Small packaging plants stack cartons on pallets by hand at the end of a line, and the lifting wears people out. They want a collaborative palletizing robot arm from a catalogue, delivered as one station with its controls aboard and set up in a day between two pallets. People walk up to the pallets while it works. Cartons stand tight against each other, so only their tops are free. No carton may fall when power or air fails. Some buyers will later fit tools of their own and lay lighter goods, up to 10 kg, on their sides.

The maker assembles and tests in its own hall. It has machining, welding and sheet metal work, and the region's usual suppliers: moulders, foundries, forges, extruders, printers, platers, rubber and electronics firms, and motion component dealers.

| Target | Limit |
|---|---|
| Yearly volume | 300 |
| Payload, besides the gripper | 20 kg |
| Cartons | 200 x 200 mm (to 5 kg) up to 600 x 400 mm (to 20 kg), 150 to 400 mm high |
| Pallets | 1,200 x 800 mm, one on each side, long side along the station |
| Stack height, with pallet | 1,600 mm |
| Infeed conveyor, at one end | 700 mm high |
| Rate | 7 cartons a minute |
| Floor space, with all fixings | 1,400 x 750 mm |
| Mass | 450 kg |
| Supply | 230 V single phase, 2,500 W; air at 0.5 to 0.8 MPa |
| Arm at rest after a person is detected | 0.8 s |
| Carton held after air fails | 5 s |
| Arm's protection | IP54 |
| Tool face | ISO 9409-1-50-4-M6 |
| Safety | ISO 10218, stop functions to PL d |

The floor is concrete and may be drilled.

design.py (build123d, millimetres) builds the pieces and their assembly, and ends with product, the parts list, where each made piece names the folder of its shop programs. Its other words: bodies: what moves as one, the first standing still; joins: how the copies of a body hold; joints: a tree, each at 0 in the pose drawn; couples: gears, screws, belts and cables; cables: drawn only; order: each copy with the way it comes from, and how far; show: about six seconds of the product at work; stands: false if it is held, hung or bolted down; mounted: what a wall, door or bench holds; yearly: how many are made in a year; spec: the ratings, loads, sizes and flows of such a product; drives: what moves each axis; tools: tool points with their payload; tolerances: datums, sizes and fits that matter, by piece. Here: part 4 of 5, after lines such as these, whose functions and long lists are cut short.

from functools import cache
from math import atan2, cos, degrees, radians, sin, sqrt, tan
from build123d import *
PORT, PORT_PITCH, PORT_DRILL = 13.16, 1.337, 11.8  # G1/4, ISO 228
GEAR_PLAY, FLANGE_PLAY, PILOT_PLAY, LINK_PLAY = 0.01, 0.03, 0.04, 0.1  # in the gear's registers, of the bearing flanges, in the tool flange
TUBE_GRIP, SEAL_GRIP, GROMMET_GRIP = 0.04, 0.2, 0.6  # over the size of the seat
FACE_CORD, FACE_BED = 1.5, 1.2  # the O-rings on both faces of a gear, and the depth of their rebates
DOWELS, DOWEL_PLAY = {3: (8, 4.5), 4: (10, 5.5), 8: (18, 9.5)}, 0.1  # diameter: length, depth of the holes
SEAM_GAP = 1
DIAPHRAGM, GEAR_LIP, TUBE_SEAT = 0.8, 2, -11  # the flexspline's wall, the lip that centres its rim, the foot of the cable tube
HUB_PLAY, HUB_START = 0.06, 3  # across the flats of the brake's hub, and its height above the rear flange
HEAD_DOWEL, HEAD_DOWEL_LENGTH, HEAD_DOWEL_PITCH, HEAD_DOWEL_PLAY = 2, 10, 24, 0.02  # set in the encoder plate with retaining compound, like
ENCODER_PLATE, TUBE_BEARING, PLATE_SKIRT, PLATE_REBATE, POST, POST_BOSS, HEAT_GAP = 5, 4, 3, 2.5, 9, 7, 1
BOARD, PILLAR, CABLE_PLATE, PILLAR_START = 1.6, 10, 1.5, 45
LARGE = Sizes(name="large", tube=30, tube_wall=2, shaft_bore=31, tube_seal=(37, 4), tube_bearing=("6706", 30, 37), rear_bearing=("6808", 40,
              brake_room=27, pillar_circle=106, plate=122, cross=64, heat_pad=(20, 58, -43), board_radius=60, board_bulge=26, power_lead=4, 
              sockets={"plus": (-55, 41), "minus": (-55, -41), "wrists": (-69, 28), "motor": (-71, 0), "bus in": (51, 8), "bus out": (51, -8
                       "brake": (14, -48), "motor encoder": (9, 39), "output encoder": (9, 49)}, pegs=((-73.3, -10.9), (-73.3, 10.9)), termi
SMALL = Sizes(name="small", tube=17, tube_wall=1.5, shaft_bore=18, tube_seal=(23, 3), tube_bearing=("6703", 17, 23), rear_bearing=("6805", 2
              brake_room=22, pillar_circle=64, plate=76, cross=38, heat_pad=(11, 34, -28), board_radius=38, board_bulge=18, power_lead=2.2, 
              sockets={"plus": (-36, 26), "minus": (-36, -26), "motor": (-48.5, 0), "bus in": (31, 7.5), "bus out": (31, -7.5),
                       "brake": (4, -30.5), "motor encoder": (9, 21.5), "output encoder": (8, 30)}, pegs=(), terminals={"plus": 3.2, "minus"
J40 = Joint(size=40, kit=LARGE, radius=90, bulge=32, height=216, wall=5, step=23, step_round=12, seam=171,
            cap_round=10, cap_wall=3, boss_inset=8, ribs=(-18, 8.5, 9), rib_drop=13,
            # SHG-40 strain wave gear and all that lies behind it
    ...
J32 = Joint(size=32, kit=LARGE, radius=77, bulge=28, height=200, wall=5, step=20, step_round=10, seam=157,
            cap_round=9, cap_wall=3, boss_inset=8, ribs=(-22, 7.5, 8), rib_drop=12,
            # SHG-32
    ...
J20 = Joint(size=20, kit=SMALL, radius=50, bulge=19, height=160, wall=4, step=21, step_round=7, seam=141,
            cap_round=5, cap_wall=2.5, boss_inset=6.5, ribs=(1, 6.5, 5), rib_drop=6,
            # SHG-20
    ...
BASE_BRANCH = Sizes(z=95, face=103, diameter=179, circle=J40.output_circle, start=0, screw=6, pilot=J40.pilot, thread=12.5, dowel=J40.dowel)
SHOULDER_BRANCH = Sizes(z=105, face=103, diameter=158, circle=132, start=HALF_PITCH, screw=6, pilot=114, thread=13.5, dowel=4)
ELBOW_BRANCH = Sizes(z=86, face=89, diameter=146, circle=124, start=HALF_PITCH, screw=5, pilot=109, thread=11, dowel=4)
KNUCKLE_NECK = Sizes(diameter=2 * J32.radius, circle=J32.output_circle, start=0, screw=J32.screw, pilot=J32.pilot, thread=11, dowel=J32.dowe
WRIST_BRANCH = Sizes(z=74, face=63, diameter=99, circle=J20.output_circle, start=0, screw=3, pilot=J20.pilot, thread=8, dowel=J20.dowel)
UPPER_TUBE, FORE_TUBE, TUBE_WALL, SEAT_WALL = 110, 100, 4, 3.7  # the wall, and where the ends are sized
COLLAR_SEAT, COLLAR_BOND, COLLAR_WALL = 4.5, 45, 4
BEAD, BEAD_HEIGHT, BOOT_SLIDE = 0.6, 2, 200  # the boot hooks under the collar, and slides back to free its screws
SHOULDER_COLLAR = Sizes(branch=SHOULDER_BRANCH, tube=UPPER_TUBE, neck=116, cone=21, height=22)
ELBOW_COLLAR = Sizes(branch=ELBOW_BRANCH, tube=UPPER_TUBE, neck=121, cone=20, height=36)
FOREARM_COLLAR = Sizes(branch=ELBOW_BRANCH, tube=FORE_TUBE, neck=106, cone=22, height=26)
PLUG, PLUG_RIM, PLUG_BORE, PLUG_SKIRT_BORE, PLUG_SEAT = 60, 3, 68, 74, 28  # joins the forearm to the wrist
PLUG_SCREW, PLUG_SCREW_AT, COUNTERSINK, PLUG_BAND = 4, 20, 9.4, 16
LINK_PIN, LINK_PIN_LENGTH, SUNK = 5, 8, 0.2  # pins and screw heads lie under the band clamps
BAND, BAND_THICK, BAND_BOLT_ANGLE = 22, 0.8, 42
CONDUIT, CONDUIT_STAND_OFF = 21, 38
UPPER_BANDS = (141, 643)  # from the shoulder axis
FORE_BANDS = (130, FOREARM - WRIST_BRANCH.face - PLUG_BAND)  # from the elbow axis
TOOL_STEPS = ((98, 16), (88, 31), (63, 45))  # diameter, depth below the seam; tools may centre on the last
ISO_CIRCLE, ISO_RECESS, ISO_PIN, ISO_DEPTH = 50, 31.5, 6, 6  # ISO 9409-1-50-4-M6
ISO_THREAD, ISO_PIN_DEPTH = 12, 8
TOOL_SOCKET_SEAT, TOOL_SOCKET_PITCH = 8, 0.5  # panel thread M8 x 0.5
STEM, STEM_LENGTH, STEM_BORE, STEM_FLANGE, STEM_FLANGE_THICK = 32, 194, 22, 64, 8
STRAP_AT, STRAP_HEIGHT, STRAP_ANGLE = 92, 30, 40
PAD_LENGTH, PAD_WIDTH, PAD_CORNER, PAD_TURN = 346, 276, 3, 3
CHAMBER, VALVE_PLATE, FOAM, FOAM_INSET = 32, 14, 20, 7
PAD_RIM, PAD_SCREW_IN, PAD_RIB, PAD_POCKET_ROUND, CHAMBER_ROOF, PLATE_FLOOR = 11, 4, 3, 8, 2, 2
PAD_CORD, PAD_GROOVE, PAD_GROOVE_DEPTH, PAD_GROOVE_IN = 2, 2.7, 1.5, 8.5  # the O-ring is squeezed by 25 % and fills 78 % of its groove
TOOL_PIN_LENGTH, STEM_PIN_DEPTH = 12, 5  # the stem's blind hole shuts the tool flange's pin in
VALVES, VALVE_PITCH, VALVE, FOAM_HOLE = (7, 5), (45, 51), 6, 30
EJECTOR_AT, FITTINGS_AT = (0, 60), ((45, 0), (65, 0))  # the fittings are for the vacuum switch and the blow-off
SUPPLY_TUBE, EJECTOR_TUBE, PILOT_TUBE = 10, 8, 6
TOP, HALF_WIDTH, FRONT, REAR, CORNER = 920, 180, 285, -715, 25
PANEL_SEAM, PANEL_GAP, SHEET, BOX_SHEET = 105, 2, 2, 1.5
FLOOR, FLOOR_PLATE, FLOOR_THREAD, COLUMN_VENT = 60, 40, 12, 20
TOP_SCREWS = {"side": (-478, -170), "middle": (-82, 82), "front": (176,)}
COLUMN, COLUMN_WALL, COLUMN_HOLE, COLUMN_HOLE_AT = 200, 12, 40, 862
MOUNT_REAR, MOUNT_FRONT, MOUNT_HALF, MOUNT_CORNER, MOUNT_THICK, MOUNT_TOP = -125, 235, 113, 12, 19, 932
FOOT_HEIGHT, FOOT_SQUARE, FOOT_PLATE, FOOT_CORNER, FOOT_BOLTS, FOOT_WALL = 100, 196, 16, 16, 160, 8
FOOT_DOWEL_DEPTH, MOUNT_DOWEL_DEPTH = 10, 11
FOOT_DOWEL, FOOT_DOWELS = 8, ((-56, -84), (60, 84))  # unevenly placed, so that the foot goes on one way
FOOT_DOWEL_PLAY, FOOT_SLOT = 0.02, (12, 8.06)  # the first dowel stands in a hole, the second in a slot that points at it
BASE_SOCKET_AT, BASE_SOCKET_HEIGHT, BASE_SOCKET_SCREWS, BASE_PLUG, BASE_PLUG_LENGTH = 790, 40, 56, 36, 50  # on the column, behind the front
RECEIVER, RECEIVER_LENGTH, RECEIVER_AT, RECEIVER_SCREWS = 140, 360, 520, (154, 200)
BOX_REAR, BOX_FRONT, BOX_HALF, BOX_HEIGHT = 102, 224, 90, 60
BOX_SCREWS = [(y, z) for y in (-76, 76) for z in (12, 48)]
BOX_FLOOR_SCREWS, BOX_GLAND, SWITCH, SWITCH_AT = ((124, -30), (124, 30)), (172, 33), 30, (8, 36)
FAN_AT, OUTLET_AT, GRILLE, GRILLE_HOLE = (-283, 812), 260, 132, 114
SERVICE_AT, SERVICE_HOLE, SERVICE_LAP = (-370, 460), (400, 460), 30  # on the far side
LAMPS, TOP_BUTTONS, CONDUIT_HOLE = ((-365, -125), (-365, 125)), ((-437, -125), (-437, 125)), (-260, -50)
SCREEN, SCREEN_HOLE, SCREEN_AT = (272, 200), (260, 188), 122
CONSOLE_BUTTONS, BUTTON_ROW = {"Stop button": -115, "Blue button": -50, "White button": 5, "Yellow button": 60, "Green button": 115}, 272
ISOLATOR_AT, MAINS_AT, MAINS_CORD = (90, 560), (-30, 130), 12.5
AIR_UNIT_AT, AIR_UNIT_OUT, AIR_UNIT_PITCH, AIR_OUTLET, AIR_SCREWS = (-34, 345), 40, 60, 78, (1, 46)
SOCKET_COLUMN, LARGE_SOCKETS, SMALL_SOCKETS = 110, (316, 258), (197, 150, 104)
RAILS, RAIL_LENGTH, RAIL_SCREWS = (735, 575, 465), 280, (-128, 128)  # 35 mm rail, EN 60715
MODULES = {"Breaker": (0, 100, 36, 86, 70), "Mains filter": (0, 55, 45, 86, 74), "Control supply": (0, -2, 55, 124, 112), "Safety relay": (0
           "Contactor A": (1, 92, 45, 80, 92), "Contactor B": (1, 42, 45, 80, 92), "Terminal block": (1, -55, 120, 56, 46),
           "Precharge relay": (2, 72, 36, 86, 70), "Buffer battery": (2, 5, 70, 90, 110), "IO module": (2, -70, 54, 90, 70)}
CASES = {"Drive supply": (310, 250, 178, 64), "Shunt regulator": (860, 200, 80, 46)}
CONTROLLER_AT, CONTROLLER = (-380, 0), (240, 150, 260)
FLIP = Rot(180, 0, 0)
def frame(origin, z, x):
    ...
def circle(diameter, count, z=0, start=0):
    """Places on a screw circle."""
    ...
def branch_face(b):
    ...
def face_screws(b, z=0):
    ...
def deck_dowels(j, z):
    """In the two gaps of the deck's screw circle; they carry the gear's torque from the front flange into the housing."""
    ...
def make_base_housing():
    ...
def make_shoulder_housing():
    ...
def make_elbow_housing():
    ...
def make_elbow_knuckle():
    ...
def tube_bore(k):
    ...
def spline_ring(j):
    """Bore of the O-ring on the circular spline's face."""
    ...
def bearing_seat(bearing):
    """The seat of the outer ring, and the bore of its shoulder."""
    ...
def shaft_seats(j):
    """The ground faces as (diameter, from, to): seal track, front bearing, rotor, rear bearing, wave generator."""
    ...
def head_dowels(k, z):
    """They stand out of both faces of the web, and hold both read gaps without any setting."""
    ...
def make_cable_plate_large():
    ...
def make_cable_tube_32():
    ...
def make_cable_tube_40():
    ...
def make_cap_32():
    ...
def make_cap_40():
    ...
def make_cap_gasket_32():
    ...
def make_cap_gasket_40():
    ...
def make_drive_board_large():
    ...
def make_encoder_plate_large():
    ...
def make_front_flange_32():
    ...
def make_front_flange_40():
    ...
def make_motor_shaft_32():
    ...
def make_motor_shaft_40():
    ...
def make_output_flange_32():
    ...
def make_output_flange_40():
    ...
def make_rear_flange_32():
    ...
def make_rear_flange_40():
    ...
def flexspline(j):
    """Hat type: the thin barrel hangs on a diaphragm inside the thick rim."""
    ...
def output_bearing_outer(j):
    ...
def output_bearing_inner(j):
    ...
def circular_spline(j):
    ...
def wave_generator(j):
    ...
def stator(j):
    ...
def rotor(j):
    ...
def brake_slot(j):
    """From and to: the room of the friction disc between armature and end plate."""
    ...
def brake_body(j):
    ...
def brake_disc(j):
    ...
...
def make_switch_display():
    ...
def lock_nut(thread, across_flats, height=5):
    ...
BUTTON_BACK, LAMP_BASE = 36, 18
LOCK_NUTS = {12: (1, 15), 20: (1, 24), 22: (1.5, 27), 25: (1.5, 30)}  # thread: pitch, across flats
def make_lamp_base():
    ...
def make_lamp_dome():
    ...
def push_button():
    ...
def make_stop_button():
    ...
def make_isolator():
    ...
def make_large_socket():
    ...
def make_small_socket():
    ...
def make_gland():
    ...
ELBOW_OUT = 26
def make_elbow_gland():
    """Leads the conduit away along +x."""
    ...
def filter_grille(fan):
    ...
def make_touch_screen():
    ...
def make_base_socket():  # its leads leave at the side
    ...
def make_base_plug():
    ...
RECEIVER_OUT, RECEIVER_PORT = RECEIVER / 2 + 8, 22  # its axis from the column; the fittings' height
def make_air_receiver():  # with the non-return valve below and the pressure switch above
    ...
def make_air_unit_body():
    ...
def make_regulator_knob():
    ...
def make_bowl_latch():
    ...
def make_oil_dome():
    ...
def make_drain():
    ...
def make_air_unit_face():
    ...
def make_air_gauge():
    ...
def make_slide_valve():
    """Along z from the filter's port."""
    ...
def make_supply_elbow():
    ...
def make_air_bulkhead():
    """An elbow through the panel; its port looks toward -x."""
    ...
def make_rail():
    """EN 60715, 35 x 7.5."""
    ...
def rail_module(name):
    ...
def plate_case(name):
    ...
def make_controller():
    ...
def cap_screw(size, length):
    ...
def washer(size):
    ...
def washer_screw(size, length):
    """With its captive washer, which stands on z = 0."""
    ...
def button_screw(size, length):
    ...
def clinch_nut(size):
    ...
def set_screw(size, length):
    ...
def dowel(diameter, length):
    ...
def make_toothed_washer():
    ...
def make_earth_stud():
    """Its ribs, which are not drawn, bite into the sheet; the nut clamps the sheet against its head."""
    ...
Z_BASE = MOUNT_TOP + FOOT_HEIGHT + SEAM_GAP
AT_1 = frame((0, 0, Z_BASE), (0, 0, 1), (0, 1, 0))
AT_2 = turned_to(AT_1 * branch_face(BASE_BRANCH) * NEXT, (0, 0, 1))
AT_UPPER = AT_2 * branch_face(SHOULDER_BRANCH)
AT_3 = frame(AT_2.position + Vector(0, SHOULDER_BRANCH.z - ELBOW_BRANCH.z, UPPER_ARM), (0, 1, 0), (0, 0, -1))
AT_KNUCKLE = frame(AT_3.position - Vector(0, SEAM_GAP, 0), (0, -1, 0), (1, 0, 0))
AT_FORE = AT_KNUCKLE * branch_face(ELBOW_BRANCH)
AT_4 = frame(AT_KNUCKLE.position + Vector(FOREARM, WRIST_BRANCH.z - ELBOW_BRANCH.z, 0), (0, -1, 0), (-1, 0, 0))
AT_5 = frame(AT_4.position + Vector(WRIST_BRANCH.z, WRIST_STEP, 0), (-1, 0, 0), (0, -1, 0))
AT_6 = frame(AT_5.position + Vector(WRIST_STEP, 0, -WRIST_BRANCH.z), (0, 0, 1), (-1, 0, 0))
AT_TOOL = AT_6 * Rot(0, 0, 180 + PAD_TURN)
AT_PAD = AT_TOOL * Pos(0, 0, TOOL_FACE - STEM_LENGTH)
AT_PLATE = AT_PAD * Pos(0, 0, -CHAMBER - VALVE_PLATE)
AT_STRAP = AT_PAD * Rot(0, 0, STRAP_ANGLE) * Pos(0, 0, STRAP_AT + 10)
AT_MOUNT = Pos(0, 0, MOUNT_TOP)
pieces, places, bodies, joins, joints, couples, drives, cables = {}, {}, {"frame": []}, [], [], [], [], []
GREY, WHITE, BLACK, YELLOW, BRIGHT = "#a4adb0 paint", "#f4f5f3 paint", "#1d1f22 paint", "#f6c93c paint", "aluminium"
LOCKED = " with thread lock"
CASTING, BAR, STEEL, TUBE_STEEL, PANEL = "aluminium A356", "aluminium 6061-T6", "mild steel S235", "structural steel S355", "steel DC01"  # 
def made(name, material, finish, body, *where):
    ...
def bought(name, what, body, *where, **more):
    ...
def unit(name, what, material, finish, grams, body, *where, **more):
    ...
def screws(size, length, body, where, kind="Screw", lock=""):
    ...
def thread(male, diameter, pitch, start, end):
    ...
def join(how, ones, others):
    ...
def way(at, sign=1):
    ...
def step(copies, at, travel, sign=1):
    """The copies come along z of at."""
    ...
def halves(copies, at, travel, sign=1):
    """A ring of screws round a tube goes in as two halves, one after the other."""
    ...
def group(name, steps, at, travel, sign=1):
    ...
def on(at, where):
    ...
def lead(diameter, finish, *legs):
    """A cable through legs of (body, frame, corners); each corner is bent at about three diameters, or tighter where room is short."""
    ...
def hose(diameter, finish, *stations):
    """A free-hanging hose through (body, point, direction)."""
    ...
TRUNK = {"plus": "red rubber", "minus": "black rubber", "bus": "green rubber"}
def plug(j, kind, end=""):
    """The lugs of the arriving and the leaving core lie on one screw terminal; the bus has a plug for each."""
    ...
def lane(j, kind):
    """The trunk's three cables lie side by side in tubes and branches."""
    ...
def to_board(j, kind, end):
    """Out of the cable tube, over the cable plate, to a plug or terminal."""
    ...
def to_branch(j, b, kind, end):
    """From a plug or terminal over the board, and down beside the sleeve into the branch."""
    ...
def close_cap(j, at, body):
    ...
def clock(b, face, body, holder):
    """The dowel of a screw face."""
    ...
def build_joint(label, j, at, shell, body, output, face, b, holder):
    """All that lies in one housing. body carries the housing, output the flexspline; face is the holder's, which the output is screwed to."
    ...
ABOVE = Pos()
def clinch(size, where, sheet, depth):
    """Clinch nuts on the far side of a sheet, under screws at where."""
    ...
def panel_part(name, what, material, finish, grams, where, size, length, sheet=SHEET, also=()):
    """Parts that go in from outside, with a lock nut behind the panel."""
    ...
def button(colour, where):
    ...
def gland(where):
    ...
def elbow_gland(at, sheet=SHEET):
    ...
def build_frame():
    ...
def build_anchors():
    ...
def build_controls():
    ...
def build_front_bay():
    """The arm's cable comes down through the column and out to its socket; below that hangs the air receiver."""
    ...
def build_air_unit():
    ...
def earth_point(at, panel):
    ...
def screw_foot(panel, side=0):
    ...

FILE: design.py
def build_panels():
    steps, held = [], {}
    for side, name in ((-1, "Near side panel"), (1, "Far side panel")):
        panel = made(name, PANEL, WHITE, "frame", Pos())
        fitted = [{"put": panel}, *clinch(5, top_screws("side", side) + console_screws(side), panel, 2 * SHEET)]
        fitted += earth_point(STUDS[name], panel) + (clinch(5, service_screws(), panel, SHEET) if side > 0 else [])
        steps += group(name.lower(), fitted, ABOVE, 900) + screw_foot("side", side)
        held[side] = panel
        turn = Rot(0, 0, 90 + 90 * side)
        middle = made("Middle panel", PANEL, WHITE, "frame", turn)
        steps += group(f"middle panel {side}", [{"put": middle}, *clinch(5, top_screws("middle", side), middle, 2 * SHEET), *earth_point(turn * STUDS["Middle panel"], middle)], ABOVE, 900)
        steps += screw_foot("middle", side)
    cover = made("Front cover", PANEL, WHITE, "frame", Pos())
    fitted = [{"put": cover}, *clinch(5, top_screws("front", -1) + top_screws("front", 1), cover, 2 * SHEET), *clinch(5, [on_front(y, AIR_BRACKET_AT) for y in AIR_SCREWS], cover, SHEET)]
    fitted += earth_point(STUDS["Front cover"], cover)
    fitted += panel_part("Large socket", "circular panel socket 20 mm for conveyor and scanner", "zinc", "chrome", 45, sockets(LARGE_SOCKETS), LARGE_SOCKET, 14)
    fitted += panel_part("Small socket", "panel socket M12 for sensors", "brass C360", "chrome", 15, sockets(SMALL_SOCKETS), SMALL_SOCKET, 12)
    fitted += panel_part("Air bulkhead", "bulkhead elbow for 10 mm tube", "brass CW617N", "#d9d9d2 plastic", 50, [on_front(AIR_OUTLET, AIR_UNIT_AT[1])], LARGE_SOCKET, 18)
    steps += group("front cover", fitted, on_front(0, 0), 200) + screw_foot("front") + build_air_unit()
    fan = unit("Filter fan", "filter fan 24 V 6 W, 132 mm", "ABS V0", "#d5dfe2 plastic", 420, "frame", on_side(-1, *FAN_AT))
    join("snap", fan, held[-1])
    steps.append(step(fan, on_side(-1, 0, 0), 50))

    top, lamps = made("Top cover", PANEL, WHITE, "frame", Pos()), [Pos(*at, TOP) for at in LAMPS]
    lamp = "dome signal lamp 50 mm, LED 24 V"
    domes = unit("Lamp dome", lamp, "PC", "white plastic", 12, "frame", *lamps)
    fitted = [{"put": top}, *panel_part("Lamp base", lamp, "PA6", "black plastic", 40, lamps, 22, 16, also=domes), *button("Green", [Pos(*at, TOP) for at in TOP_BUTTONS]), *elbow_gland(Pos(*CONDUIT_HOLE, TOP))]
    seal = made("Top seal", "foam", "black rubber", "frame", Pos(0, 0, INNER_TOP - TOP_SEAL))
    join("glue", seal, top)
    steps += group("top cover", [*fitted, *earth_point(STUDS["Top cover"], top), step(seal, ABOVE, 10, -1)], ABOVE, 60)
    steps.append(step(screws(5, 10, "frame", [at for panel in TOP_SCREWS for side in (-1, 1) for at in top_screws(panel, side)], "Button screw"), ABOVE, 20))

    console = made("Console", PANEL, WHITE, "frame", Pos())
    screen = unit("Touch screen", "touch panel 10 inch, 24 V 12 W", "PC-ABS V0", "#23272b plastic", 1300, "frame", on_console(0, SCREEN_AT))
    outlet = unit("Outlet filter", "outlet filter 132 mm", "ABS V0", "#d5dfe2 plastic", 130, "frame", on_rear(0, OUTLET_AT))
    join("snap", screen + outlet, console)
    fitted = [{"put": console}, step(screen, on_console(0, 0), 45), step(outlet, on_rear(0, 0), 25), *gland([on_rear(*MAINS_AT)]), *earth_point(STUDS["Console"], console)]
    fitted += panel_part("Isolator", "rotary main switch, 2-pole 25 A 230 V", "PA6 V0", "red plastic", 140, [on_rear(*ISOLATOR_AT)], 22, 50)
    for name, y in CONSOLE_BUTTONS.items():
        where = [on_console(y, BUTTON_ROW)]
        fitted += panel_part(name, "emergency stop button 22 mm, two break contacts", "PA6", "red plastic", 60, where, 22, BUTTON_BACK) if name == "Stop button" else button(name.split()[0], where)
    steps += group("console", fitted, on_rear(0, 0), 120)
    steps += [step(screws(5, 10, "frame", console_screws(-1)[k:k + 2] + console_screws(1)[k:k + 2], "Button screw"), console_screws(1)[k], 20) for k in (0, 2)]
    door = made("Service cover", PANEL, WHITE, "frame", on_side(1, *SERVICE_AT))
    steps += group("service cover", [{"put": door}, *earth_point(STUDS["Service cover"], door)], on_side(1, 0, 0), 25)
    return steps + [step(screws(5, 10, "frame", under(service_screws(), -SHEET), "Button screw"), on_side(1, 0, 0), 20)]


def build_valve_box():
    tray, lid = (made(f"Valve box {name}", PANEL, BLACK, "frame", AT_MOUNT) for name in ("tray", "lid"))
    fixings, front = on(AT_MOUNT, [on_box(*at) for at in BOX_SCREWS]), on_box(0, 0)
    sides = [on(AT_MOUNT, box_side_screws(side)) for side in (-1, 1)]
    steps = group("valve box tray", [{"put": tray}, *clinch(3, fixings + sides[0] + sides[1], tray, 2 * BOX_SHEET)], ABOVE, 30)
    valve = unit("Solenoid valve", "twin solenoid valve 2 x 2/2, 24 V 3 W: vacuum normally open, blow-off normally closed", BAR, BRIGHT, 190, "frame", AT_MOUNT * Pos(BOX_FLOOR_SCREWS[0][0], 0, BOX_SHEET))
    steps += [step(valve, ABOVE, 70), step(screws(4, 12, "frame", [AT_MOUNT * Pos(*at, BOX_SHEET + 4) for at in BOX_FLOOR_SCREWS]), ABOVE, 70)]
    fitted = [{"put": lid}]
    for at in on(AT_MOUNT, box_glands()):
        fitted += elbow_gland(at, BOX_SHEET)
    steps += [*group("valve box lid", fitted, ABOVE, 70), *(step(screws(3, 6, "frame", where, "Button screw"), where[0], 12) for where in (fixings, *sides))]
    what, at = "digital vacuum switch 30 mm, 24 V", AT_MOUNT * on_box(*SWITCH_AT)
    switch = unit("Vacuum switch", what, "PBT-GF30", "#e6e4da plastic", 40, "frame", at)
    join("snap", switch, lid)
    return steps + [step(switch + unit("Switch display", what, "acrylic", "#3f7a2c plastic", 1, "frame", at), front, 25)]


# ---------------------------------------------------------------- the arm
def link_pins(where, body, tube, spigot):
    """Reamed through tube and spigot together, in the link's jig."""
    pins = bought("Link pin", f"ISO2338 {LINK_PIN}x{LINK_PIN_LENGTH}", body, *under(where, LINK_PIN_LENGTH + SUNK))
    join("press", pins, tube)
    join("press", pins, spigot)
    return [step([pin], at, 15) for pin, at in zip(pins, where)]


def bond_collar(name, c, at, body, tube):
    """A link is bonded and pinned on the bench, in a jig that takes both of its ends by pilot and dowel hole, and so sets its length and twist. Its boots are slipped on the tube before that."""
    metal = made(f"{name} collar", BAR, BRIGHT, body, at)
    join("glue", metal, tube)
    return [step(metal, at, 60, -1), *link_pins(on(at, collar_pins(c)), body, tube, metal)]


def screw_collar(name, c, at, body):
    """The boot waits on the tube until the screws are in, and is then slid over them."""
    fast = screws(c.branch.screw, {6: 16, 5: 14}[c.branch.screw], body, on(at, face_screws(c.branch, COLLAR_SEAT)), lock=LOCKED)
    rubber = made(f"{name} boot", "rubber EPDM", "#1d1f22 plastic", body, at)
    join("snap", rubber, [f"{name} collar-1"])
    return [*halves(fast, at, 90), step(rubber, at, BOOT_SLIDE)]


def bands(name, tube, body, where):
    steps = []
    for at in where:
        band = unit(f"{name} band clamp", f"band clamp {tube} mm, {BAND} wide, with bolt", "stainless steel 304", "chrome", 85, body, at, flexible=True)
        holder = unit(f"{name} conduit holder", f"conduit clip {CONDUIT} mm for band clamps", "PA6", "black plastic", 20, body, at)
        join("clamp", band * 2, [f"{name} tube-1"] + holder)
        steps += [step(holder, at * Rot(0, 90, 0), 20), {"put": band, "in_place": "opened"}]
    return steps


UPPER_BAND_AT = [frame(AT_UPPER.position + Vector(0, 0, z - SHOULDER_BRANCH.face), (0, 0, 1), (-1, 0, 0)) for z in UPPER_BANDS]
FORE_BAND_AT = [frame(AT_FORE.position + Vector(x - ELBOW_BRANCH.face, 0, 0), (1, 0, 0), (0, 0, 1)) for x in FORE_BANDS]


def build_gripper():
    chamber = made("Gripper chamber", BAR, "#2a2f30 paint", "tool", AT_PAD)
    plate = made("Valve plate", BAR, "#2a2f30 paint", "tool", AT_PLATE)
    valves = bought("Check valve", "ball check valve for foam grippers, 6 mm", "tool", *[AT_PLATE * Pos(*at, PLATE_FLOOR) for at in grid(VALVES, VALVE_PITCH)], material="acetal (POM)", finish="white plastic")
    gasket = unit("Chamber gasket", f"O-ring 365x{PAD_CORD} NBR 70", "rubber NBR", "black rubber", 4.5, "tool", AT_PLATE * Pos(0, 0, VALVE_PLATE - PAD_GROOVE_DEPTH / 2))
    foam = made("Foam suction pad", "foam", "#17161a plastic", "tool", AT_PLATE * Pos(0, 0, -FOAM))
    join("snap", valves, plate)
    join("glue", foam, plate)
    port = [thread(True, PORT, PORT_PITCH, (0, 0, 0), (0, 0, -9))]
    ejector = unit("Ejector", "multi-stage vacuum ejector with silencer and a non-return flap in its suction port, 0.6 MPa, 300 L/min", "PA6", "#b5332b plastic", 70, "tool", AT_PAD * Pos(*EJECTOR_AT), threads=port)
    fittings = unit("Push-in fitting", f"push-in fitting G1/4 for {PILOT_TUBE} mm tube", "brass C360", "chrome", 22, "tool", *[AT_PAD * Pos(*at) for at in FITTINGS_AT], threads=port)
    steps = [{"put": chamber}, *group("valve plate", [{"put": plate}, step(valves, ABOVE, 20), step(gasket, ABOVE, 10)], ABOVE, 20, -1),
             step(screws(3, 16, "tool", [AT_PLATE * Pos(*at, PAD_SCREW_SEAT) * FLIP for at in PAD_SCREWS], lock=LOCKED), ABOVE, 25, -1), step(foam, ABOVE, 10, -1)]
    stem, pin = made("Stem", BAR, BRIGHT, "tool", AT_PAD), bought("Tool dowel", f"ISO2338 {ISO_PIN}x{TOOL_PIN_LENGTH}", "tool", AT_TOOL * Pos(ISO_CIRCLE / 2, 0, TOOL_FACE + ISO_PIN_DEPTH - TOOL_PIN_LENGTH))
    join("press", pin, ["Tool flange-1"])
    end = unit("Conduit sleeve", f"end sleeve for {CONDUIT} mm conduit", "rubber EPDM", "black rubber", 19, "tool", AT_STRAP * Pos(STRAP_REACH, 0, 0))
    strap = bought("Conduit strap", f"hook-and-loop strap {STRAP_HEIGHT} mm", "tool", AT_STRAP, material="fabric", finish="black fabric")
    join("tie", strap * 2, stem + end)
    return [step(pin, ABOVE, 15, -1), step(stem, ABOVE, 15, -1), *halves(screws(6, 16, "tool", [AT_TOOL * at * FLIP for at in iso_screws(TOOL_FACE - STEM_FLANGE_THICK)], lock=LOCKED), ABOVE, 25, -1),
            *group("gripper", steps, ABOVE, 20, -1), *halves(screws(6, 16, "tool", on(AT_PAD, iso_screws(STEM_FLANGE_THICK)), lock=LOCKED), ABOVE, 25), step(ejector, ABOVE, 15), step(fittings, ABOVE, 15),
            step(end, AT_STRAP * Rot(0, 90, 0), 30), {"put": strap, "in_place": "wound"}]


def build_arm():
    pins = bought("Foot dowel", f"ISO2338 {FOOT_DOWEL}x20", "frame", *[AT_MOUNT * Pos(*at, -MOUNT_DOWEL_DEPTH) for at in FOOT_DOWELS])
    join("press", pins, ["Mounting plate-1"])
    steps = [step(pins, ABOVE, 20), step(made("Foot", CASTING, GREY, "frame", AT_MOUNT), ABOVE, 40), step(screws(12, 35, "frame", on(AT_MOUNT, foot_bolts(FOOT_PLATE - 1))), ABOVE, 50), *build_valve_box()]
    steps += build_joint("J1", J40, AT_1, "Base housing", "shoulder", "frame", AT_MOUNT * Pos(0, 0, FOOT_HEIGHT), BASE_BRANCH, "Foot-1")
    steps += build_joint("J2", J40, AT_2, "Shoulder housing", "upper arm", "shoulder", AT_1 * branch_face(BASE_BRANCH), BASE_BRANCH, "Base housing-1")

    at_top = AT_3 * branch_face(ELBOW_BRANCH)
    tube = made("Upper arm tube", BAR, BLACK, "upper arm", AT_UPPER * Pos(0, 0, SHOULDER_COLLAR.height))
    lower, upper = ("Shoulder", SHOULDER_COLLAR, AT_UPPER, "upper arm"), ("Elbow", ELBOW_COLLAR, at_top, "upper arm")
    link = [{"put": tube}, *bond_collar(*lower, tube), *bond_collar(*upper, tube)]
    steps += [clock(SHOULDER_BRANCH, AT_UPPER, "upper arm", "Shoulder housing-1"), *group("upper arm link", link, ABOVE, 20), *screw_collar(*lower)]
    knuckle = made("Elbow knuckle", CASTING, GREY, "forearm", AT_KNUCKLE)
    elbow = [{"put": knuckle}, *build_joint("J3", J32, AT_3, "Elbow housing", "upper arm", "forearm", AT_KNUCKLE * FLIP, KNUCKLE_NECK, *knuckle), *close_cap(J32, AT_KNUCKLE, "forearm")]
    steps += group("elbow", [*elbow, clock(ELBOW_BRANCH, at_top, "upper arm", "Elbow housing-1")], ABOVE, 20) + screw_collar(*upper)

    at_end = AT_4 * branch_face(WRIST_BRANCH)
    tube = made("Forearm tube", BAR, "#33393a paint", "forearm", at_end * Pos(0, 0, PLUG_RIM))
    root = ("Forearm", FOREARM_COLLAR, AT_FORE, "forearm")
    link = [{"put": tube}, *bond_collar(*root, tube)]  # its wrist plug is drilled with it in the jig, and drawn out again
    steps += [clock(ELBOW_BRANCH, AT_FORE, "forearm", *knuckle), *group("forearm link", link, AT_FORE, 20), *screw_collar(*root)]
    flange_ = made("Tool flange", BAR, BRIGHT, "tool", AT_TOOL)
    outlet = unit("Tool socket", "tool connector M8, 3 poles, CAN", "brass C360", "chrome", 5, "tool", AT_TOOL * TOOL_SOCKET, threads=[thread(True, TOOL_SOCKET_SEAT, TOOL_SOCKET_PITCH, (0, 0, 0), (0, 0, -7))])
    wrist, face, holder = [{"put": flange_}, step(outlet, AT_TOOL * TOOL_SOCKET, 15)], AT_TOOL * Pos(0, 0, -SEAM_GAP), flange_[0]
    for k, (label, at, body, output) in enumerate((("J6", AT_6, "wrist 2", "tool"), ("J5", AT_5, "wrist 1", "wrist 2"), ("J4", AT_4, "forearm", "wrist 1"))):
        wrist += build_joint(label, J20, at, "Wrist housing", body, output, face, WRIST_BRANCH, holder)
        face, holder = at * branch_face(WRIST_BRANCH), f"Wrist housing-{k + 1}"
    spigot = made("Wrist plug", BAR, BLACK, "forearm", at_end)
    wrist += [clock(WRIST_BRANCH, at_end, "forearm", holder), step(spigot, at_end, 15), step(screws(3, 35, "forearm", on(at_end, face_screws(WRIST_BRANCH, PLUG_SEAT)), lock=LOCKED), at_end, PLUG + 15)]
    steps += group("wrist", wrist, AT_FORE, PLUG + 15) + link_pins(on(at_end, plug_pins()), "forearm", tube, spigot)
    steps += [step(screws(PLUG_SCREW, 12, "forearm", under([at], SUNK), "Countersunk screw", LOCKED), at, 25) for at in on(at_end, plug_screws())]
    return steps + build_gripper() + bands("Upper arm", UPPER_TUBE, "upper arm", UPPER_BAND_AT) + bands("Forearm", FORE_TUBE, "forearm", FORE_BAND_AT)


def wire_arm():
    """The trunk, from the base plug through every joint's tube to its board. Its cores lie loose, so that each twists over the whole way from one cable plate to the next."""
    for kind, finish in TRUNK.items():
        large, small = (k.bus_lead if kind == "bus" else k.power_lead for k in (LARGE, SMALL))
        arrives, leaves = (lambda j: plug(j, kind, " in")), (lambda j: plug(j, kind, " out"))
        x, y = COLUMN / 2 + BASE_SOCKET_HEIGHT + BASE_PLUG_LENGTH, lane(J40, kind)
        tail = [(x, y, BASE_SOCKET_AT), (x + 35, y, BASE_SOCKET_AT), (x + 35, y, COLUMN_HOLE_AT), (0, y, COLUMN_HOLE_AT), (0, y, Z_BASE - 40)]
        lead(large, finish, ("frame", Pos(), tail), ("shoulder", AT_1, to_board(J40, kind, arrives(J40))))
        lead(large, finish, ("shoulder", AT_1, to_branch(J40, BASE_BRANCH, kind, leaves(J40))[:-1]), ("upper arm", AT_2, [(0, -y, TUBE_SEAT - 8), *to_board(J40, kind, arrives(J40))]))
        lead(large, finish, ("upper arm", AT_2, to_branch(J40, SHOULDER_BRANCH, kind, leaves(J40))), ("upper arm", AT_3, to_branch(J32, ELBOW_BRANCH, kind, arrives(J32))[::-1]))
        y = lane(J20, kind)
        lead(small, finish, ("upper arm", AT_3, to_board(J32, kind, plug(J32, "wrists") if kind == "plus" else leaves(J32))[::-1]),
             ("forearm", AT_KNUCKLE, [(0, y, 30), (0, y, ELBOW_BRANCH.z), (ELBOW_BRANCH.face, y, ELBOW_BRANCH.z)]), ("forearm", AT_4, to_branch(J20, WRIST_BRANCH, kind, arrives(J20))[::-1]))
        for at, body, beyond, carrier in ((AT_4, "forearm", AT_5, "wrist 1"), (AT_5, "wrist 1", AT_6, "wrist 2")):
            lead(small, finish, (body, at, to_board(J20, kind, leaves(J20))[::-1]), (carrier, beyond, to_branch(J20, WRIST_BRANCH, kind, arrives(J20))[::-1]))
    end = (Rot(0, 0, 180 + PAD_TURN) * TOOL_SOCKET * Pos(0, 0, -7)).position
    lead(SMALL.bus_lead, TRUNK["bus"], ("wrist 2", AT_6, to_board(J20, "bus", plug(J20, "bus", " out"))[::-1]), ("tool", AT_6, [(0, 0, -3), (0, 0, end.Z), end]))


def terminal(name, top=True, along=0):
    """A terminal on the upper or lower edge of a part on the backplate."""
    if name in MODULES:
        rail, y, _, height, depth = MODULES[name]
        z = RAILS[rail]
    else:
        (z, _, height, depth), y = CASES[name], 0
    return on_backplate(y + along, z + (height / 2 if top else -height / 2)) * Pos(0, 0, min(depth - 20, 40))


def wire_cabinet():
    lane = [0]

    def tail(end):
        """From a terminal straight out, then forward into the wiring space."""
        if isinstance(end, list):
            return end
        top = end[1]
        p = terminal(*end).position
        out = p + Vector(0, 0, 16 if top else -16)
        return [p, out, Vector(WIRING - lane[0], out.Y, out.Z)]

    def wire(diameter, colour, start, end):
        lane[0] = (lane[0] + 7) % 56
        lead(diameter, colour + " rubber", ("frame", Pos(), [tuple(p) for p in tail(start) + tail(end)[::-1]]))

    def behind(at, depth, run=40):
        return [(at * Pos(0, 0, -depth)).position, (at * Pos(0, 0, -depth - run)).position]

    def controller(x, y):
        p = Vector(CONTROLLER_AT[0] + x, y, FLOOR + CONTROLLER[2])
        return [p, p + Vector(0, 0, 60)]

    outside = [(REAR - 260, MAINS_AT[0], 7), (REAR - 150, MAINS_AT[0], 7), (REAR - 90, *MAINS_AT)]
    lead(MAINS_CORD, "black rubber", ("frame", Pos(), outside + [(REAR + 42, *MAINS_AT), (REAR + 45, MAINS_AT[0], 400), (REAR + 110, *ISOLATOR_AT), (REAR + 50, *ISOLATOR_AT)]))
    wire(8, "black", behind(on_rear(*ISOLATOR_AT) * Pos(0, 6, 0), 50), ("Breaker", True))
    wire(6, "black", ("Breaker", False), ("Mains filter", False))
    wire(6, "black", ("Mains filter", True, 8), ("Drive supply", True, -112))
    wire(5, "black", ("Mains filter", True, -8), ("Control supply", True))
    for k, name in enumerate(("Near side panel", "Top cover", "Console", "Service cover")):
        wire(4, "green", behind(STUDS[name], STUD_LENGTH, 20), ("Terminal block", k < 2, -56 + 6 * (k % 2)))
    for k, at in enumerate((STUDS["Front cover"], STUDS["Middle panel"], Rot(0, 0, 180) * STUDS["Middle panel"], STUDS["Far side panel"])):  # between cross tube and backplate
        start, y = behind(at, STUD_LENGTH, 25), (120, -135, 135, 125)[k]
        wire(4, "green", start + [Vector(x, y, 178) for x in (min(start[1].X - 20, 150), WIRING) if x > WIRING - 1 or k == 3], ("Terminal block", False, -44 + 4 * k))
    wire(4, "green", ("Terminal block", True, -40), ("Mains filter", False, 12))
    wire(8, "red", ("Drive supply", True, 112), ("Contactor A", False))
    wire(8, "red", ("Contactor A", True), ("Contactor B", True))
    wire(8, "red", ("Contactor B", False), ("Terminal block", False, 45))
    wire(4, "red", ("Contactor B", True, 12), ("Precharge relay", True, 8))
    wire(4, "red", ("Precharge relay", True, -8), ("Terminal block", False, 35))
    wire(5, "red", ("Terminal block", True, 32), ("Shunt regulator", False, -80))
    wire(4, "blue", ("Control supply", False), ("Buffer battery", True, 15))
    wire(4, "blue", ("Buffer battery", True, -15), ("Terminal block", False, 20))
    wire(4, "blue", ("Terminal block", False, -30), controller(104, -60))
    wire(3, "blue", ("Terminal block", True, 0), ("Safety relay", False))
    wire(3, "blue", ("Terminal block", True, -20), ("IO module", False))
    wire(4, "blue", ("Terminal block", True, -30), behind(on_side(-1, *FAN_AT), 40, 20))
    for k, name in enumerate(("Contactor A", "Contactor B", "Precharge relay")):  # coils, and the contactors' mirror contacts
        wire(3, "yellow", ("Safety relay", False, 8 + 7 * k), (name, k < 2, -14))
    for k, name in enumerate(SAFETY_BUTTONS):
        wire(4, "yellow", behind(on_console(CONSOLE_BUTTONS[name], BUTTON_ROW), BUTTON_BACK), ("Safety relay", True, 10 + 8 * k))
    wire(4, "yellow", ("Safety relay", False, -24), controller(104, 0))
    wire(5, "grey", behind(on_console(0, SCREEN_AT), 36), controller(-104, 0))
    wire(4, "green", ("IO module", False, -16), controller(104, -30))
    switches = [(on_console(y, BUTTON_ROW), BUTTON_BACK) for name, y in CONSOLE_BUTTONS.items() if name not in SAFETY_BUTTONS]
    for k, (at, depth) in enumerate(switches + [(Pos(*at, TOP), BUTTON_BACK) for at in TOP_BUTTONS] + [(Pos(*at, TOP), 16) for at in LAMPS]):
        wire(3, "grey", behind(at, depth, 25), ("IO module", True, 6 * k - 18))
    for side in (-1, 1):  # the sockets on the end panel: the top one of each column takes that side's scanner, the others are looped
        for z, y, colour, end in ((LARGE_SOCKETS[0], 155, "yellow", ("Safety relay", True, -20 + 5 * side)), (LARGE_SOCKETS[1], 155, "grey", ("IO module", False, 14 + 5 * side))):
            wire(5, colour, [*behind(on_front(side * SOCKET_COLUMN, z), 14, 25), Vector(FRONT - 70, side * y, z + 104), Vector(-190, side * y, z + 104)], end)
        for z0, z1 in zip(LARGE_SOCKETS[1:] + SMALL_SOCKETS, SMALL_SOCKETS):
            ends = [behind(on_front(side * SOCKET_COLUMN, z), 14 if z in LARGE_SOCKETS else 12, 16) for z in (z0, z1)]
            lead(3, "grey rubber", ("frame", Pos(), [tuple(p) for p in ends[0] + ends[1][::-1]]))

    def from_front_bay(start, y, z):
        """Along the column's near side, and over the backplate's shoulder."""
        return [start, Vector(start.X, y, start.Z), Vector(40, y, z), Vector(WIRING, y, z)]

    for k, (d, colour, end) in enumerate(((8, "red", ("Terminal block", True, 45)), (4, "green", controller(104, 30)), (5, "yellow", ("Safety relay", True, -4)), (3, "blue", ("Terminal block", True, 10)))):
        wire(d, colour, from_front_bay(Vector(COLUMN / 2 + (22, 13, 30, 8)[k], -BASE_PLUG / 2 - 4, BASE_SOCKET_AT), -136, 842 + 10 * k), end)
    top, tank = RECEIVER_AT + RECEIVER_LENGTH / 2, COLUMN / 2 + RECEIVER_OUT
    wire(3, "grey", from_front_bay(Vector(tank, -38, top + 30), -136, 884), ("IO module", True, -24))
    riser = lambda dy: [Vector(CONDUIT_HOLE[0], CONDUIT_HOLE[1] + dy, TOP), Vector(CONDUIT_HOLE[0], CONDUIT_HOLE[1] + dy, TOP - 70)]
    wire(5, "grey", ("IO module", True, 22), [riser(-5)[0] + Vector(run, 0, ELBOW_OUT) for run in (36, 0)] + riser(-5)[1:])
    outlet = on_front(AIR_OUTLET, AIR_UNIT_AT[1])
    low = RECEIVER_AT - RECEIVER_LENGTH / 2 - RECEIVER_PORT
    lead(SUPPLY_TUBE, "blue plastic", ("frame", Pos(), [tuple(p) for p in behind(outlet, 18, 55)] + [(tank + 20, AIR_OUTLET, low - 50), (tank, 0, low - 50), (tank, 0, low)]))
    lead(SUPPLY_TUBE, "blue plastic", ("frame", Pos(), [(tank, 0, top + RECEIVER_PORT), (tank, 0, top + 58), (tank, 140, top + 58), (tank - 50, 140, 848), (-190, 140, 848)] + [tuple(p) for p in riser(3)[::-1]]))
    lead(SUPPLY_TUBE, "blue plastic", ("frame", Pos(), [(FRONT + AIR_UNIT_OUT, AIR_UNIT_AT[0] + AIR_UNIT_PITCH + 26, AIR_UNIT_AT[1]), (FRONT + AIR_UNIT_OUT, AIR_OUTLET - 16, AIR_UNIT_AT[1])]))


WIRING = -245  # x of the space in front of the backplate
SAFETY_BUTTONS = ("Stop button", "Blue button", "White button")  # stop, reset, and free an axis
AT_CONDUIT_RING = frame((-180, -54, 955), (1, -0.2, 0.2), (0.2, 1, 0))


def wire_valve_box():
    """Leads and air come in at the near gland; the air for ejector and blow-off, and the vacuum line, pass the far one."""
    (x, z), mouth, valve, (y, level) = BOX_GLAND, BOX_HALF - 8, BOX_FLOOR_SCREWS[0][0], SWITCH_AT
    back = BOX_FRONT - 18

    def entry(rise):
        return [(x - run, -BOX_HALF - ELBOW_OUT, z + rise) for run in (42, 0)] + [(x, -mouth, z + rise)]

    lead(4, "black rubber", ("frame", AT_MOUNT, [*entry(5), (x - 3, 0, 44), (valve + 11, 0, 44)]))
    lead(4, "grey rubber", ("frame", AT_MOUNT, [*entry(1), (x + 5, y - 7, level - 6), (back, y - 7, level - 6)]))
    lead(PILOT_TUBE, "#e8e8e4 plastic", ("frame", AT_MOUNT, [(x + 5, mouth, z + 2), (x + 5, y + 7, level + 6), (back, y + 7, level + 6)]))
    for (across, high, tube), rise in zip(VALVE_PORTS, (-4, -4, 4)):
        lead(tube, "#e8e8e4 plastic", ("frame", AT_MOUNT, [(x - 1, mouth * across / abs(across), z + rise), (x - 1, across, BOX_SHEET + high), (valve + 13, across, BOX_SHEET + high)]))


def lay_conduits():
    """Air and the valve's leads to the box; from there, three tubes to the gripper."""
    # What runs inside a conduit is drawn only up to its mouths
    near, far = [(AT_MOUNT * at * Pos(42, 0, ELBOW_OUT)).position for at in box_glands()]
    hose(CONDUIT, "black rubber", ("frame", (CONDUIT_HOLE[0] + 36, CONDUIT_HOLE[1], TOP + ELBOW_OUT), (1, 0, 0)), *(("frame", (AT_CONDUIT_RING * Pos(0, 0, z)).position, way(AT_CONDUIT_RING)) for z in (-6, 6)),
         ("frame", (-30, -114, 961), (1, -0.15, 0)), ("frame", near, (1, 0, 0)))
    upper = [(at * Pos(UPPER_TUBE / 2 + CONDUIT_STAND_OFF, 0, 0)).position for at in UPPER_BAND_AT]
    fore = [(at * Pos(FORE_TUBE / 2 + CONDUIT_STAND_OFF, 0, 0)).position for at in FORE_BAND_AT]
    end = (AT_STRAP * Pos(STRAP_REACH, 0, 0)).position
    hose(CONDUIT, "black rubber", ("frame", far, (-1, 0, 0)), ("frame", (-40, 116, 965), (-1, -0.05, 0)), ("frame", (-215, 120, 965), (-1, 0.5, 0.1)), ("upper arm", (-215, 300, 1060), (0.6, 0.1, 1)),
         ("upper arm", upper[0] - Vector(0, 0, 15), (0.1, 0, 1)), ("upper arm", upper[0] + Vector(0, 0, 15), (0, 0, 1)), ("upper arm", upper[1], (0, 0, 1)), ("upper arm", (-130, 200, 1900), (-0.15, -0.2, 1)),
         ("forearm", (-50, 90, 2040), (1, -0.8, 0.1)), ("forearm", fore[0] - Vector(15, 0, 0), (1, 0, 0)), ("forearm", fore[0] + Vector(15, 0, 0), (1, 0, 0)), ("forearm", fore[1], (1, 0, 0.03)),
         ("wrist 2", (823, 70, 2046), (1, 0.3, 0.1)), ("wrist 2", (962, 160, 2018), (0.7, 0.7, -0.55)), ("wrist 2", (975, 235, 1900), (-0.35, 0.25, -1)),
         ("tool", (868, 222, 1770), (-0.65, -0.25, -0.75)), ("tool", end + Vector(0, 0, 17), (0, 0, -1)), ("tool", end - Vector(0, 0, 20), (0, 0, -1)))
    for (x, y), top, dy, tube in zip((EJECTOR_AT, *FITTINGS_AT), (EJECTOR_HEIGHT, FITTING_HEIGHT, FITTING_HEIGHT), (4, -4, 0), (EJECTOR_TUBE, PILOT_TUBE, PILOT_TUBE)):
        start, port = end + Vector(dy and -3 or 5, dy, -20), (AT_PAD * Pos(x, y, top)).position
        slack = [("tool", (AT_PAD * Pos(*at)).position + Vector(0, dy, dy), ahead) for at, ahead in TUBE_LOOP] * (tube == PILOT_TUBE)
        hose(tube, "#e8e8e4 plastic", ("tool", start, (port - start).normalized() * (not slack) * 0.6 + Vector(0, 0, -1)), *slack, ("tool", port, (0, 0, -1)))


TUBE_LOOP = (((32, -14, 42), (-0.3, -1, 0)), ((22, -34, 56), (0, 0, 1)), ((36, -18, 72), (0.6, 0.8, -0.1)))  # the two thin tubes hang in a loop beside the stem


def ring_conduit():
    return [{"put": unit("Conduit ring", f"ear clip for {CONDUIT} mm conduit", "stainless steel 304", "chrome", 4, "frame", AT_CONDUIT_RING, flexible=True), "in_place": "opened"}]

def hold_sizes():
    """The registers and seats that set motor, gear, encoders, seals and next link in line, in each piece's coordinates. The first seat is the datum."""
    def held(face, *seats):
        return {"general": "ISO 2768-mK", "datums": [face, seats[0][0]], "features": [{"at": at, "size": size, "ra": 1.6, **dict(zip(["position"], more))} for at, size, *more in seats]}

    def side(diameter, z):
        return [0, diameter / 2, z]

    def track(diameter, z, size):
        return {"at": side(diameter, z), "size": size, "ra": 0.4}

    def reamed(where, *position):
        return [(list(at.position), "H7", *position) for at in under(where, 2)]

    def flats(where):
        return [{"at": list(at.position), "place": 0.02} for at in where]

    hole, slot = foot_dowels()
    table = {"Foot": held(side(J40.pilot + 6, 0), *reamed([hole]), (side(J40.pilot, FOOT_HEIGHT - 3), "H7", 0.1)),
             "Mounting plate": held(side(J40.pilot + 6, 0), *reamed([hole * FLIP]), *reamed([slot * FLIP], 0.05)),
             "Wrist plug": held(side(FORE_TUBE - TUBE_WALL, PLUG_RIM), (side(PLUG_SPIGOT, PLUG_SEAT), "h6")),
             "Tool flange": held(side(ISO_CIRCLE - 10, TOOL_FACE), (side(TOOL_STEPS[-1][0], TOOL_FACE + 3), "h8")),
             "Forearm tube": held(side(FORE_TUBE - TUBE_WALL, 0), (side(FORE_SEATS[0][0], PLUG_SEAT), "H7")),
             "together": [["Upper arm tube", "Shoulder collar"], ["Upper arm tube", "Elbow collar"], ["Forearm tube", "Forearm collar"], ["Forearm tube", "Wrist plug"]]}
    table["Foot"]["features"] += flats(slot * Pos(0, y * FOOT_SLOT[1] / 2, -2) for y in (-1, 1))
    for name, j, b in (("Base", J40, BASE_BRANCH), ("Shoulder", J40, SHOULDER_BRANCH), ("Elbow", J32, ELBOW_BRANCH), ("Wrist", J20, WRIST_BRANCH)):
        k, n, (_, front, _, rear, wave) = j.kit, j.size, shaft_seats(j)
        table[f"{name} housing"] = held(side(j.stator + 8, j.z_deck), (side(j.stator, j.z_stack), "H7"), (side(j.rear_pilot, j.z_sleeve - 2), "H7", 0.025), (side(j.seam_seal[1], 2), "H8", 0.05),
                                        ([b.face - 3, b.pilot / 2, b.z], "H7"), *reamed([at * FLIP for at in deck_dowels(j, j.z_deck)], 0.025))
        table[f"Output flange {n}"] = held(side(j.relief + 1, j.z_gear), (side(j.gear, j.z_gear + 1), "H7"), (side(k.tube - TUBE_GRIP, 0), "H6", 0.03), (side(j.pilot - LINK_PLAY, -SEAM_GAP - 2), "h8", 0.04))
        table[f"Output flange {n}"]["features"].append(track(j.seam_seal[0], 2, "h8"))
        table[f"Front flange {n}"] = held(side(j.spline - 1, j.z_front), (side(j.spline, j.z_front - 1), "H6"), (side(bearing_seat(j.front_bearing)[0], j.z_bearing + 3), "H6", 0.02),
                                          (side(j.shaft_seal[1], j.z_seal + 3), "H8"), (side(j.stator - FLANGE_PLAY, j.z_deck + 2), "h6", 0.03), *reamed(deck_dowels(j, j.z_deck), 0.02))
        table[f"Rear flange {n}"] = held(side(j.rear_pilot + 4, j.z_sleeve), (side(j.rear_pilot - FLANGE_PLAY, j.z_sleeve - 2), "h6"), (side(bearing_seat(k.rear_bearing)[0], j.z_sleeve), "H6", 0.025),
                                         (side(k.plate - 2 * PLATE_SKIRT - FLANGE_PLAY, j.z_brake - 1.5), "h7", 0.03))
        table[f"Motor shaft {n}"] = held(side(j.wave_bore + 4, j.z_wave), (side(front[0], front[1] + 3), "js5"), (side(rear[0], rear[1] + 3), "js5", 0.01), (side(wave[0], wave[1] + 2), "h5", 0.01),
                                         (side(k.tube_seal[0], wave[1] + 2), "H8"))
        table[f"Motor shaft {n}"]["features"] += [track(j.shaft_seal[0], j.z_seal + 2, "h8"), *flats(circle(k.hub - HUB_PLAY, 6, brake_slot(j)[0], 30))]
        table[f"Cable tube {n}"] = {"general": "ISO 2768-mK", "datums": [side(tube_bore(k) + 0.6, TUBE_SEAT), side(k.tube, 0)], "features": [track(k.tube, j.z_wave, "h5")]}
        table[f"Encoder plate {k.name}"] = held(side(k.plate - PLATE_SKIRT, -k.brake_room - PLATE_REBATE), (side(k.plate - 2 * PLATE_SKIRT, -k.brake_room - 1), "H7"), (side(bearing_seat(k.tube_bearing)[0], 2), "H6", 0.02),
                                                *reamed(head_dowels(k, ENCODER_PLATE), 0.05))
    return table


order = build_frame() + build_controls() + build_front_bay() + build_panels() + build_anchors() + build_arm() + ring_conduit()
wire_arm()
wire_cabinet()
wire_valve_box()
lay_conduits()


def fitted(name, piece):
    return [at * piece for at in places[name]]


if __name__ == "__main__":
    assembly = Compound(children=[
        *fitted("Floor plate", make_floor_plate()),  # Floor plate
        *fitted("Column", make_column()),  # Column
        *fitted("Cross tube", make_cross_tube()),  # Cross tube
        *fitted("Near guide beam", make_near_guide_beam()),  # Near guide beam
        *fitted("Far guide beam", make_far_guide_beam()),  # Far guide beam
        *fitted("Mounting plate", make_mounting_plate()),  # Mounting plate
        *fitted("Beam plug", make_beam_plug()),  # Beam plug
        *fitted("Levelling foot", make_levelling_foot()),  # Levelling foot
        *fitted("Nut M16", lock_nut(16, 24, 14.8)),  # Nut M16
        *fitted("Anchor bracket", make_anchor_bracket()),  # Anchor bracket
        *fitted("Washer M12", washer(12)),  # Washer M12
        *fitted("Screw M12x30", cap_screw(12, 30)),  # Screw M12x30
        *fitted("Backplate", make_backplate()),  # Backplate
        *fitted("Column grommet", frame_grommet(COLUMN_WALL)),  # Column grommet
        *fitted("Plate grommet", frame_grommet(MOUNT_THICK)),  # Plate grommet
        *fitted("Air receiver", make_air_receiver()),  # Air receiver
        *fitted("Screw M6x12", cap_screw(6, 12)),  # Screw M6x12
        *fitted("Rail", make_rail()),  # Rail
        *fitted("Button screw M4x6", button_screw(4, 6)),  # Button screw M4x6
        *fitted("Breaker", rail_module("Breaker")),  # Breaker
        *fitted("Mains filter", rail_module("Mains filter")),  # Mains filter
        *fitted("Control supply", rail_module("Control supply")),  # Control supply
        *fitted("Safety relay", rail_module("Safety relay")),  # Safety relay
        *fitted("IO module", rail_module("IO module")),  # IO module
        *fitted("Contactor A", rail_module("Contactor A")),  # Contactor A
        *fitted("Contactor B", rail_module("Contactor B")),  # Contactor B
        *fitted("Terminal block", rail_module("Terminal block")),  # Terminal block
        *fitted("Precharge relay", rail_module("Precharge relay")),  # Precharge relay
        *fitted("Buffer battery", rail_module("Buffer battery")),  # Buffer battery
        *fitted("Drive supply", plate_case("Drive supply")),  # Drive supply
        *fitted("Shunt regulator", plate_case("Shunt regulator")),  # Shunt regulator
        *fitted("Controller", make_controller()),  # Controller
        *fitted("Near side panel", make_near_side_panel()),  # Near side panel
        *fitted("Clinch nut M5", clinch_nut(5)),  # Clinch nut M5
        *fitted("Earth stud", make_earth_stud()),  # Earth stud
        *fitted("Toothed washer", make_toothed_washer()),  # Toothed washer
        *fitted("Nut M6", lock_nut(6, 10, 5.2)),  # Nut M6
        *fitted("Button screw M6x12", button_screw(6, 12)),  # Button screw M6x12
        *fitted("Middle panel", make_middle_panel()),  # Middle panel
        *fitted("Far side panel", make_far_side_panel()),  # Far side panel
        *fitted("Front cover", make_front_cover()),  # Front cover
        *fitted("Large socket", make_large_socket()),  # Large socket
        *fitted("Lock nut M20", lock_nut(20, LOCK_NUTS[20][1])),  # Lock nut M20
        *fitted("Small socket", make_small_socket()),  # Small socket
        *fitted("Lock nut M12", lock_nut(12, LOCK_NUTS[12][1])),  # Lock nut M12
        *fitted("Air bulkhead", make_air_bulkhead()),  # Air bulkhead
        *fitted("Air unit", make_air_unit_body()),  # Air unit
        *fitted("Regulator knob", make_regulator_knob()),  # Regulator knob
        *fitted("Oil dome", make_oil_dome()),  # Oil dome
        *fitted("Drain", make_drain()),  # Drain
        *fitted("Air unit face", make_air_unit_face()),  # Air unit face
        *fitted("Air gauge", make_air_gauge()),  # Air gauge
        *fitted("Bowl latch", make_bowl_latch()),  # Bowl latch
        *fitted("Button screw M5x10", button_screw(5, 10)),  # Button screw M5x10
        *fitted("Slide valve", make_slide_valve()),  # Slide valve
        *fitted("Supply elbow", make_supply_elbow()),  # Supply elbow
        *fitted("Filter fan", filter_grille(fan=True)),  # Filter fan
        *fitted("Top cover", make_top_cover()),  # Top cover
        *fitted("Lamp dome", make_lamp_dome()),  # Lamp dome
        *fitted("Lamp base", make_lamp_base()),  # Lamp base
        *fitted("Lock nut M22", lock_nut(22, LOCK_NUTS[22][1])),  # Lock nut M22
        *fitted("Green button", push_button()),  # Green button
        *fitted("Elbow gland", make_elbow_gland()),  # Elbow gland
        *fitted("Lock nut M25", lock_nut(25, LOCK_NUTS[25][1])),  # Lock nut M25
        *fitted("Top seal", make_top_seal()),  # Top seal
        *fitted("Console", make_console()),  # Console
        *fitted("Touch screen", make_touch_screen()),  # Touch screen
        *fitted("Outlet filter", filter_grille(fan=False)),  # Outlet filter
        *fitted("Gland", make_gland()),  # Gland
        *fitted("Isolator", make_isolator()),  # Isolator
        *fitted("Stop button", make_stop_button()),  # Stop button
        *fitted("Yellow button", push_button()),  # Yellow button
        *fitted("Blue button", push_button()),  # Blue button
        *fitted("White button", push_button()),  # White button
        *fitted("Service cover", make_service_cover()),  # Service cover
        *fitted("Foot dowel", dowel(FOOT_DOWEL, 20)),  # Foot dowel
        *fitted("Base socket", make_base_socket()),  # Base socket
        *fitted("Base plug", make_base_plug()),  # Base plug
        *fitted("Foot", make_foot()),  # Foot
        *fitted("Screw M12x35", cap_screw(12, 35)),  # Screw M12x35
        *fitted("Valve box tray", make_valve_box_tray()),  # Valve box tray
        *fitted("Valve box lid", make_valve_box_lid()),  # Valve box lid
        *fitted("Clinch nut M3", clinch_nut(3)),  # Clinch nut M3
        *fitted("Solenoid valve", make_solenoid_valve()),  # Solenoid valve
        *fitted("Screw M4x12", cap_screw(4, 12)),  # Screw M4x12
        *fitted("Button screw M3x6", button_screw(3, 6)),  # Button screw M3x6
        *fitted("Vacuum switch", make_vacuum_switch()),  # Vacuum switch
        *fitted("Switch display", make_switch_display()),  # Switch display
        *fitted("Dowel 4", dowel(4, DOWELS[4][0])),  # Dowel 4
        *fitted("Output flange 40", make_output_flange_40()),  # Output flange 40
        *fitted("Cable tube 40", make_cable_tube_40()),  # Cable tube 40
        *fitted("Grommet large", grommet(LARGE)),  # Grommet large
        *fitted("Seam ring 40", seam_ring(J40)),  # Seam ring 40
        *fitted("Cup ring 40", o_ring(J40.relief - 2 * FACE_CORD, FACE_CORD)),  # Cup ring 40
        *fitted("Flexspline 40", flexspline(J40)),  # Flexspline 40
        *fitted("Crossed roller bearing outer 40", output_bearing_outer(J40)),  # Crossed roller bearing outer 40
        *fitted("Crossed roller bearing inner 40", output_bearing_inner(J40)),  # Crossed roller bearing inner 40
        *fitted("Circular spline 40", circular_spline(J40)),  # Circular spline 40
        *fitted("Wave generator 40", wave_generator(J40)),  # Wave generator 40
        *fitted("Screw M4x16 with thread lock", cap_screw(4, 16)),  # Screw M4x16 with thread lock
        *fitted("Screw M6x50 with thread lock", cap_screw(6, 50)),  # Screw M6x50 with thread lock
        *fitted("Motor shaft 40", make_motor_shaft_40()),  # Motor shaft 40
        *fitted("Tube seal large", tube_seal(LARGE)),  # Tube seal large
        *fitted("Screw M4x12 with thread lock", cap_screw(4, 12)),  # Screw M4x12 with thread lock
        *fitted("Front flange 40", make_front_flange_40()),  # Front flange 40
        *fitted("Bearing 6810 inner ring", bearing_inner(J40.front_bearing)),  # Bearing 6810 inner ring
        *fitted("Bearing 6810 outer ring", bearing_outer(J40.front_bearing)),  # Bearing 6810 outer ring
        *fitted("Shaft seal 40", shaft_seal(J40)),  # Shaft seal 40
        *fitted("Spline ring 40", o_ring(spline_ring(J40), FACE_CORD)),  # Spline ring 40
        *fitted("Screw M6x35 with thread lock", cap_screw(6, 35)),  # Screw M6x35 with thread lock
        *fitted("Dowel 8", dowel(8, DOWELS[8][0])),  # Dowel 8
        *fitted("Rotor 40", rotor(J40)),  # Rotor 40
        *fitted("Stator 40", stator(J40)),  # Stator 40
        *fitted("Base housing", make_base_housing()),  # Base housing
        *fitted("Deck screw M6x25 with thread lock", washer_screw(6, 25)),  # Deck screw M6x25 with thread lock
        *fitted("Rear flange 40", make_rear_flange_40()),  # Rear flange 40
        *fitted("Bearing 6808 inner ring", bearing_inner(LARGE.rear_bearing)),  # Bearing 6808 inner ring
        *fitted("Bearing 6808 outer ring", bearing_outer(LARGE.rear_bearing)),  # Bearing 6808 outer ring
        *fitted("Brake 40", brake_body(J40)),  # Brake 40
        *fitted("Brake disc 40", brake_disc(J40)),  # Brake disc 40
        *fitted("Screw M4x25 with thread lock", cap_screw(4, 25)),  # Screw M4x25 with thread lock
        *fitted("Motor encoder ring large", motor_encoder_ring(LARGE)),  # Motor encoder ring large
        *fitted("Output encoder ring large", output_encoder_ring(LARGE)),  # Output encoder ring large
        *fitted("Set screw M2.5x6 with thread lock", set_screw(2.5, SET_SCREW)),  # Set screw M2.5x6 with thread lock
        *fitted("Encoder plate large", make_encoder_plate_large()),  # Encoder plate large
        *fitted("Bearing 6706 inner ring", bearing_inner(LARGE.tube_bearing, TUBE_BEARING)),  # Bearing 6706 inner ring
        *fitted("Bearing 6706 outer ring", bearing_outer(LARGE.tube_bearing, TUBE_BEARING)),  # Bearing 6706 outer ring
        *fitted("Motor encoder head large", read_head(LARGE, -1)),  # Motor encoder head large
        *fitted("Output encoder head large", read_head(LARGE, 1)),  # Output encoder head large
        *fitted("Head dowel", dowel(HEAD_DOWEL, HEAD_DOWEL_LENGTH)),  # Head dowel
        *fitted("Screw M2.5x8 with thread lock", cap_screw(2.5, 8)),  # Screw M2.5x8 with thread lock
        *fitted("Pillar 10", pillar(PILLAR)),  # Pillar 10
        *fitted("Heat pad", heat_pad(LARGE)),  # Heat pad
        *fitted("Cable plate large", make_cable_plate_large()),  # Cable plate large
        *fitted("Drive board large", make_drive_board_large()),  # Drive board large
        *fitted("Screw M3x6", cap_screw(3, 6)),  # Screw M3x6
        *fitted("Cap gasket 40", make_cap_gasket_40()),  # Cap gasket 40
        *fitted("Cap 40", make_cap_40()),  # Cap 40
        *fitted("Shoulder housing", make_shoulder_housing()),  # Shoulder housing
        *fitted("Upper arm tube", make_upper_arm_tube()),  # Upper arm tube
        *fitted("Shoulder collar", make_shoulder_collar()),  # Shoulder collar
        *fitted("Shoulder boot", make_shoulder_boot()),  # Shoulder boot
        *fitted("Link pin", dowel(LINK_PIN, LINK_PIN_LENGTH)),  # Link pin
        *fitted("Screw M6x16 with thread lock", cap_screw(6, 16)),  # Screw M6x16 with thread lock
        *fitted("Elbow knuckle", make_elbow_knuckle()),  # Elbow knuckle
        *fitted("Output flange 32", make_output_flange_32()),  # Output flange 32
        *fitted("Cable tube 32", make_cable_tube_32()),  # Cable tube 32
        *fitted("Seam ring 32", seam_ring(J32)),  # Seam ring 32
        *fitted("Cup ring 32", o_ring(J32.relief - 2 * FACE_CORD, FACE_CORD)),  # Cup ring 32
        *fitted("Flexspline 32", flexspline(J32)),  # Flexspline 32
        *fitted("Crossed roller bearing outer 32", output_bearing_outer(J32)),  # Crossed roller bearing outer 32
        *fitted("Crossed roller bearing inner 32", output_bearing_inner(J32)),  # Crossed roller bearing inner 32
        *fitted("Circular spline 32", circular_spline(J32)),  # Circular spline 32
        *fitted("Wave generator 32", wave_generator(J32)),  # Wave generator 32
        *fitted("Screw M5x40 with thread lock", cap_screw(5, 40)),  # Screw M5x40 with thread lock
        *fitted("Motor shaft 32", make_motor_shaft_32()),  # Motor shaft 32
        *fitted("Front flange 32", make_front_flange_32()),  # Front flange 32
        *fitted("Bearing 6809 inner ring", bearing_inner(J32.front_bearing)),  # Bearing 6809 inner ring
        *fitted("Bearing 6809 outer ring", bearing_outer(J32.front_bearing)),  # Bearing 6809 outer ring
        *fitted("Shaft seal 32", shaft_seal(J32)),  # Shaft seal 32
        *fitted("Spline ring 32", o_ring(spline_ring(J32), FACE_CORD)),  # Spline ring 32
        *fitted("Screw M5x30 with thread lock", cap_screw(5, 30)),  # Screw M5x30 with thread lock
        *fitted("Rotor 32", rotor(J32)),  # Rotor 32
        *fitted("Stator 32", stator(J32)),  # Stator 32
        *fitted("Elbow housing", make_elbow_housing()),  # Elbow housing
        *fitted("Rear flange 32", make_rear_flange_32()),  # Rear flange 32
        *fitted("Brake 32", brake_body(J32)),  # Brake 32
        *fitted("Brake disc 32", brake_disc(J32)),  # Brake disc 32
        *fitted("Cap gasket 32", make_cap_gasket_32()),  # Cap gasket 32
        *fitted("Cap 32", make_cap_32()),  # Cap 32
        *fitted("Elbow collar", make_elbow_collar()),  # Elbow collar
        *fitted("Elbow boot", make_elbow_boot()),  # Elbow boot
        *fitted("Screw M5x14 with thread lock", cap_screw(5, 14)),  # Screw M5x14 with thread lock
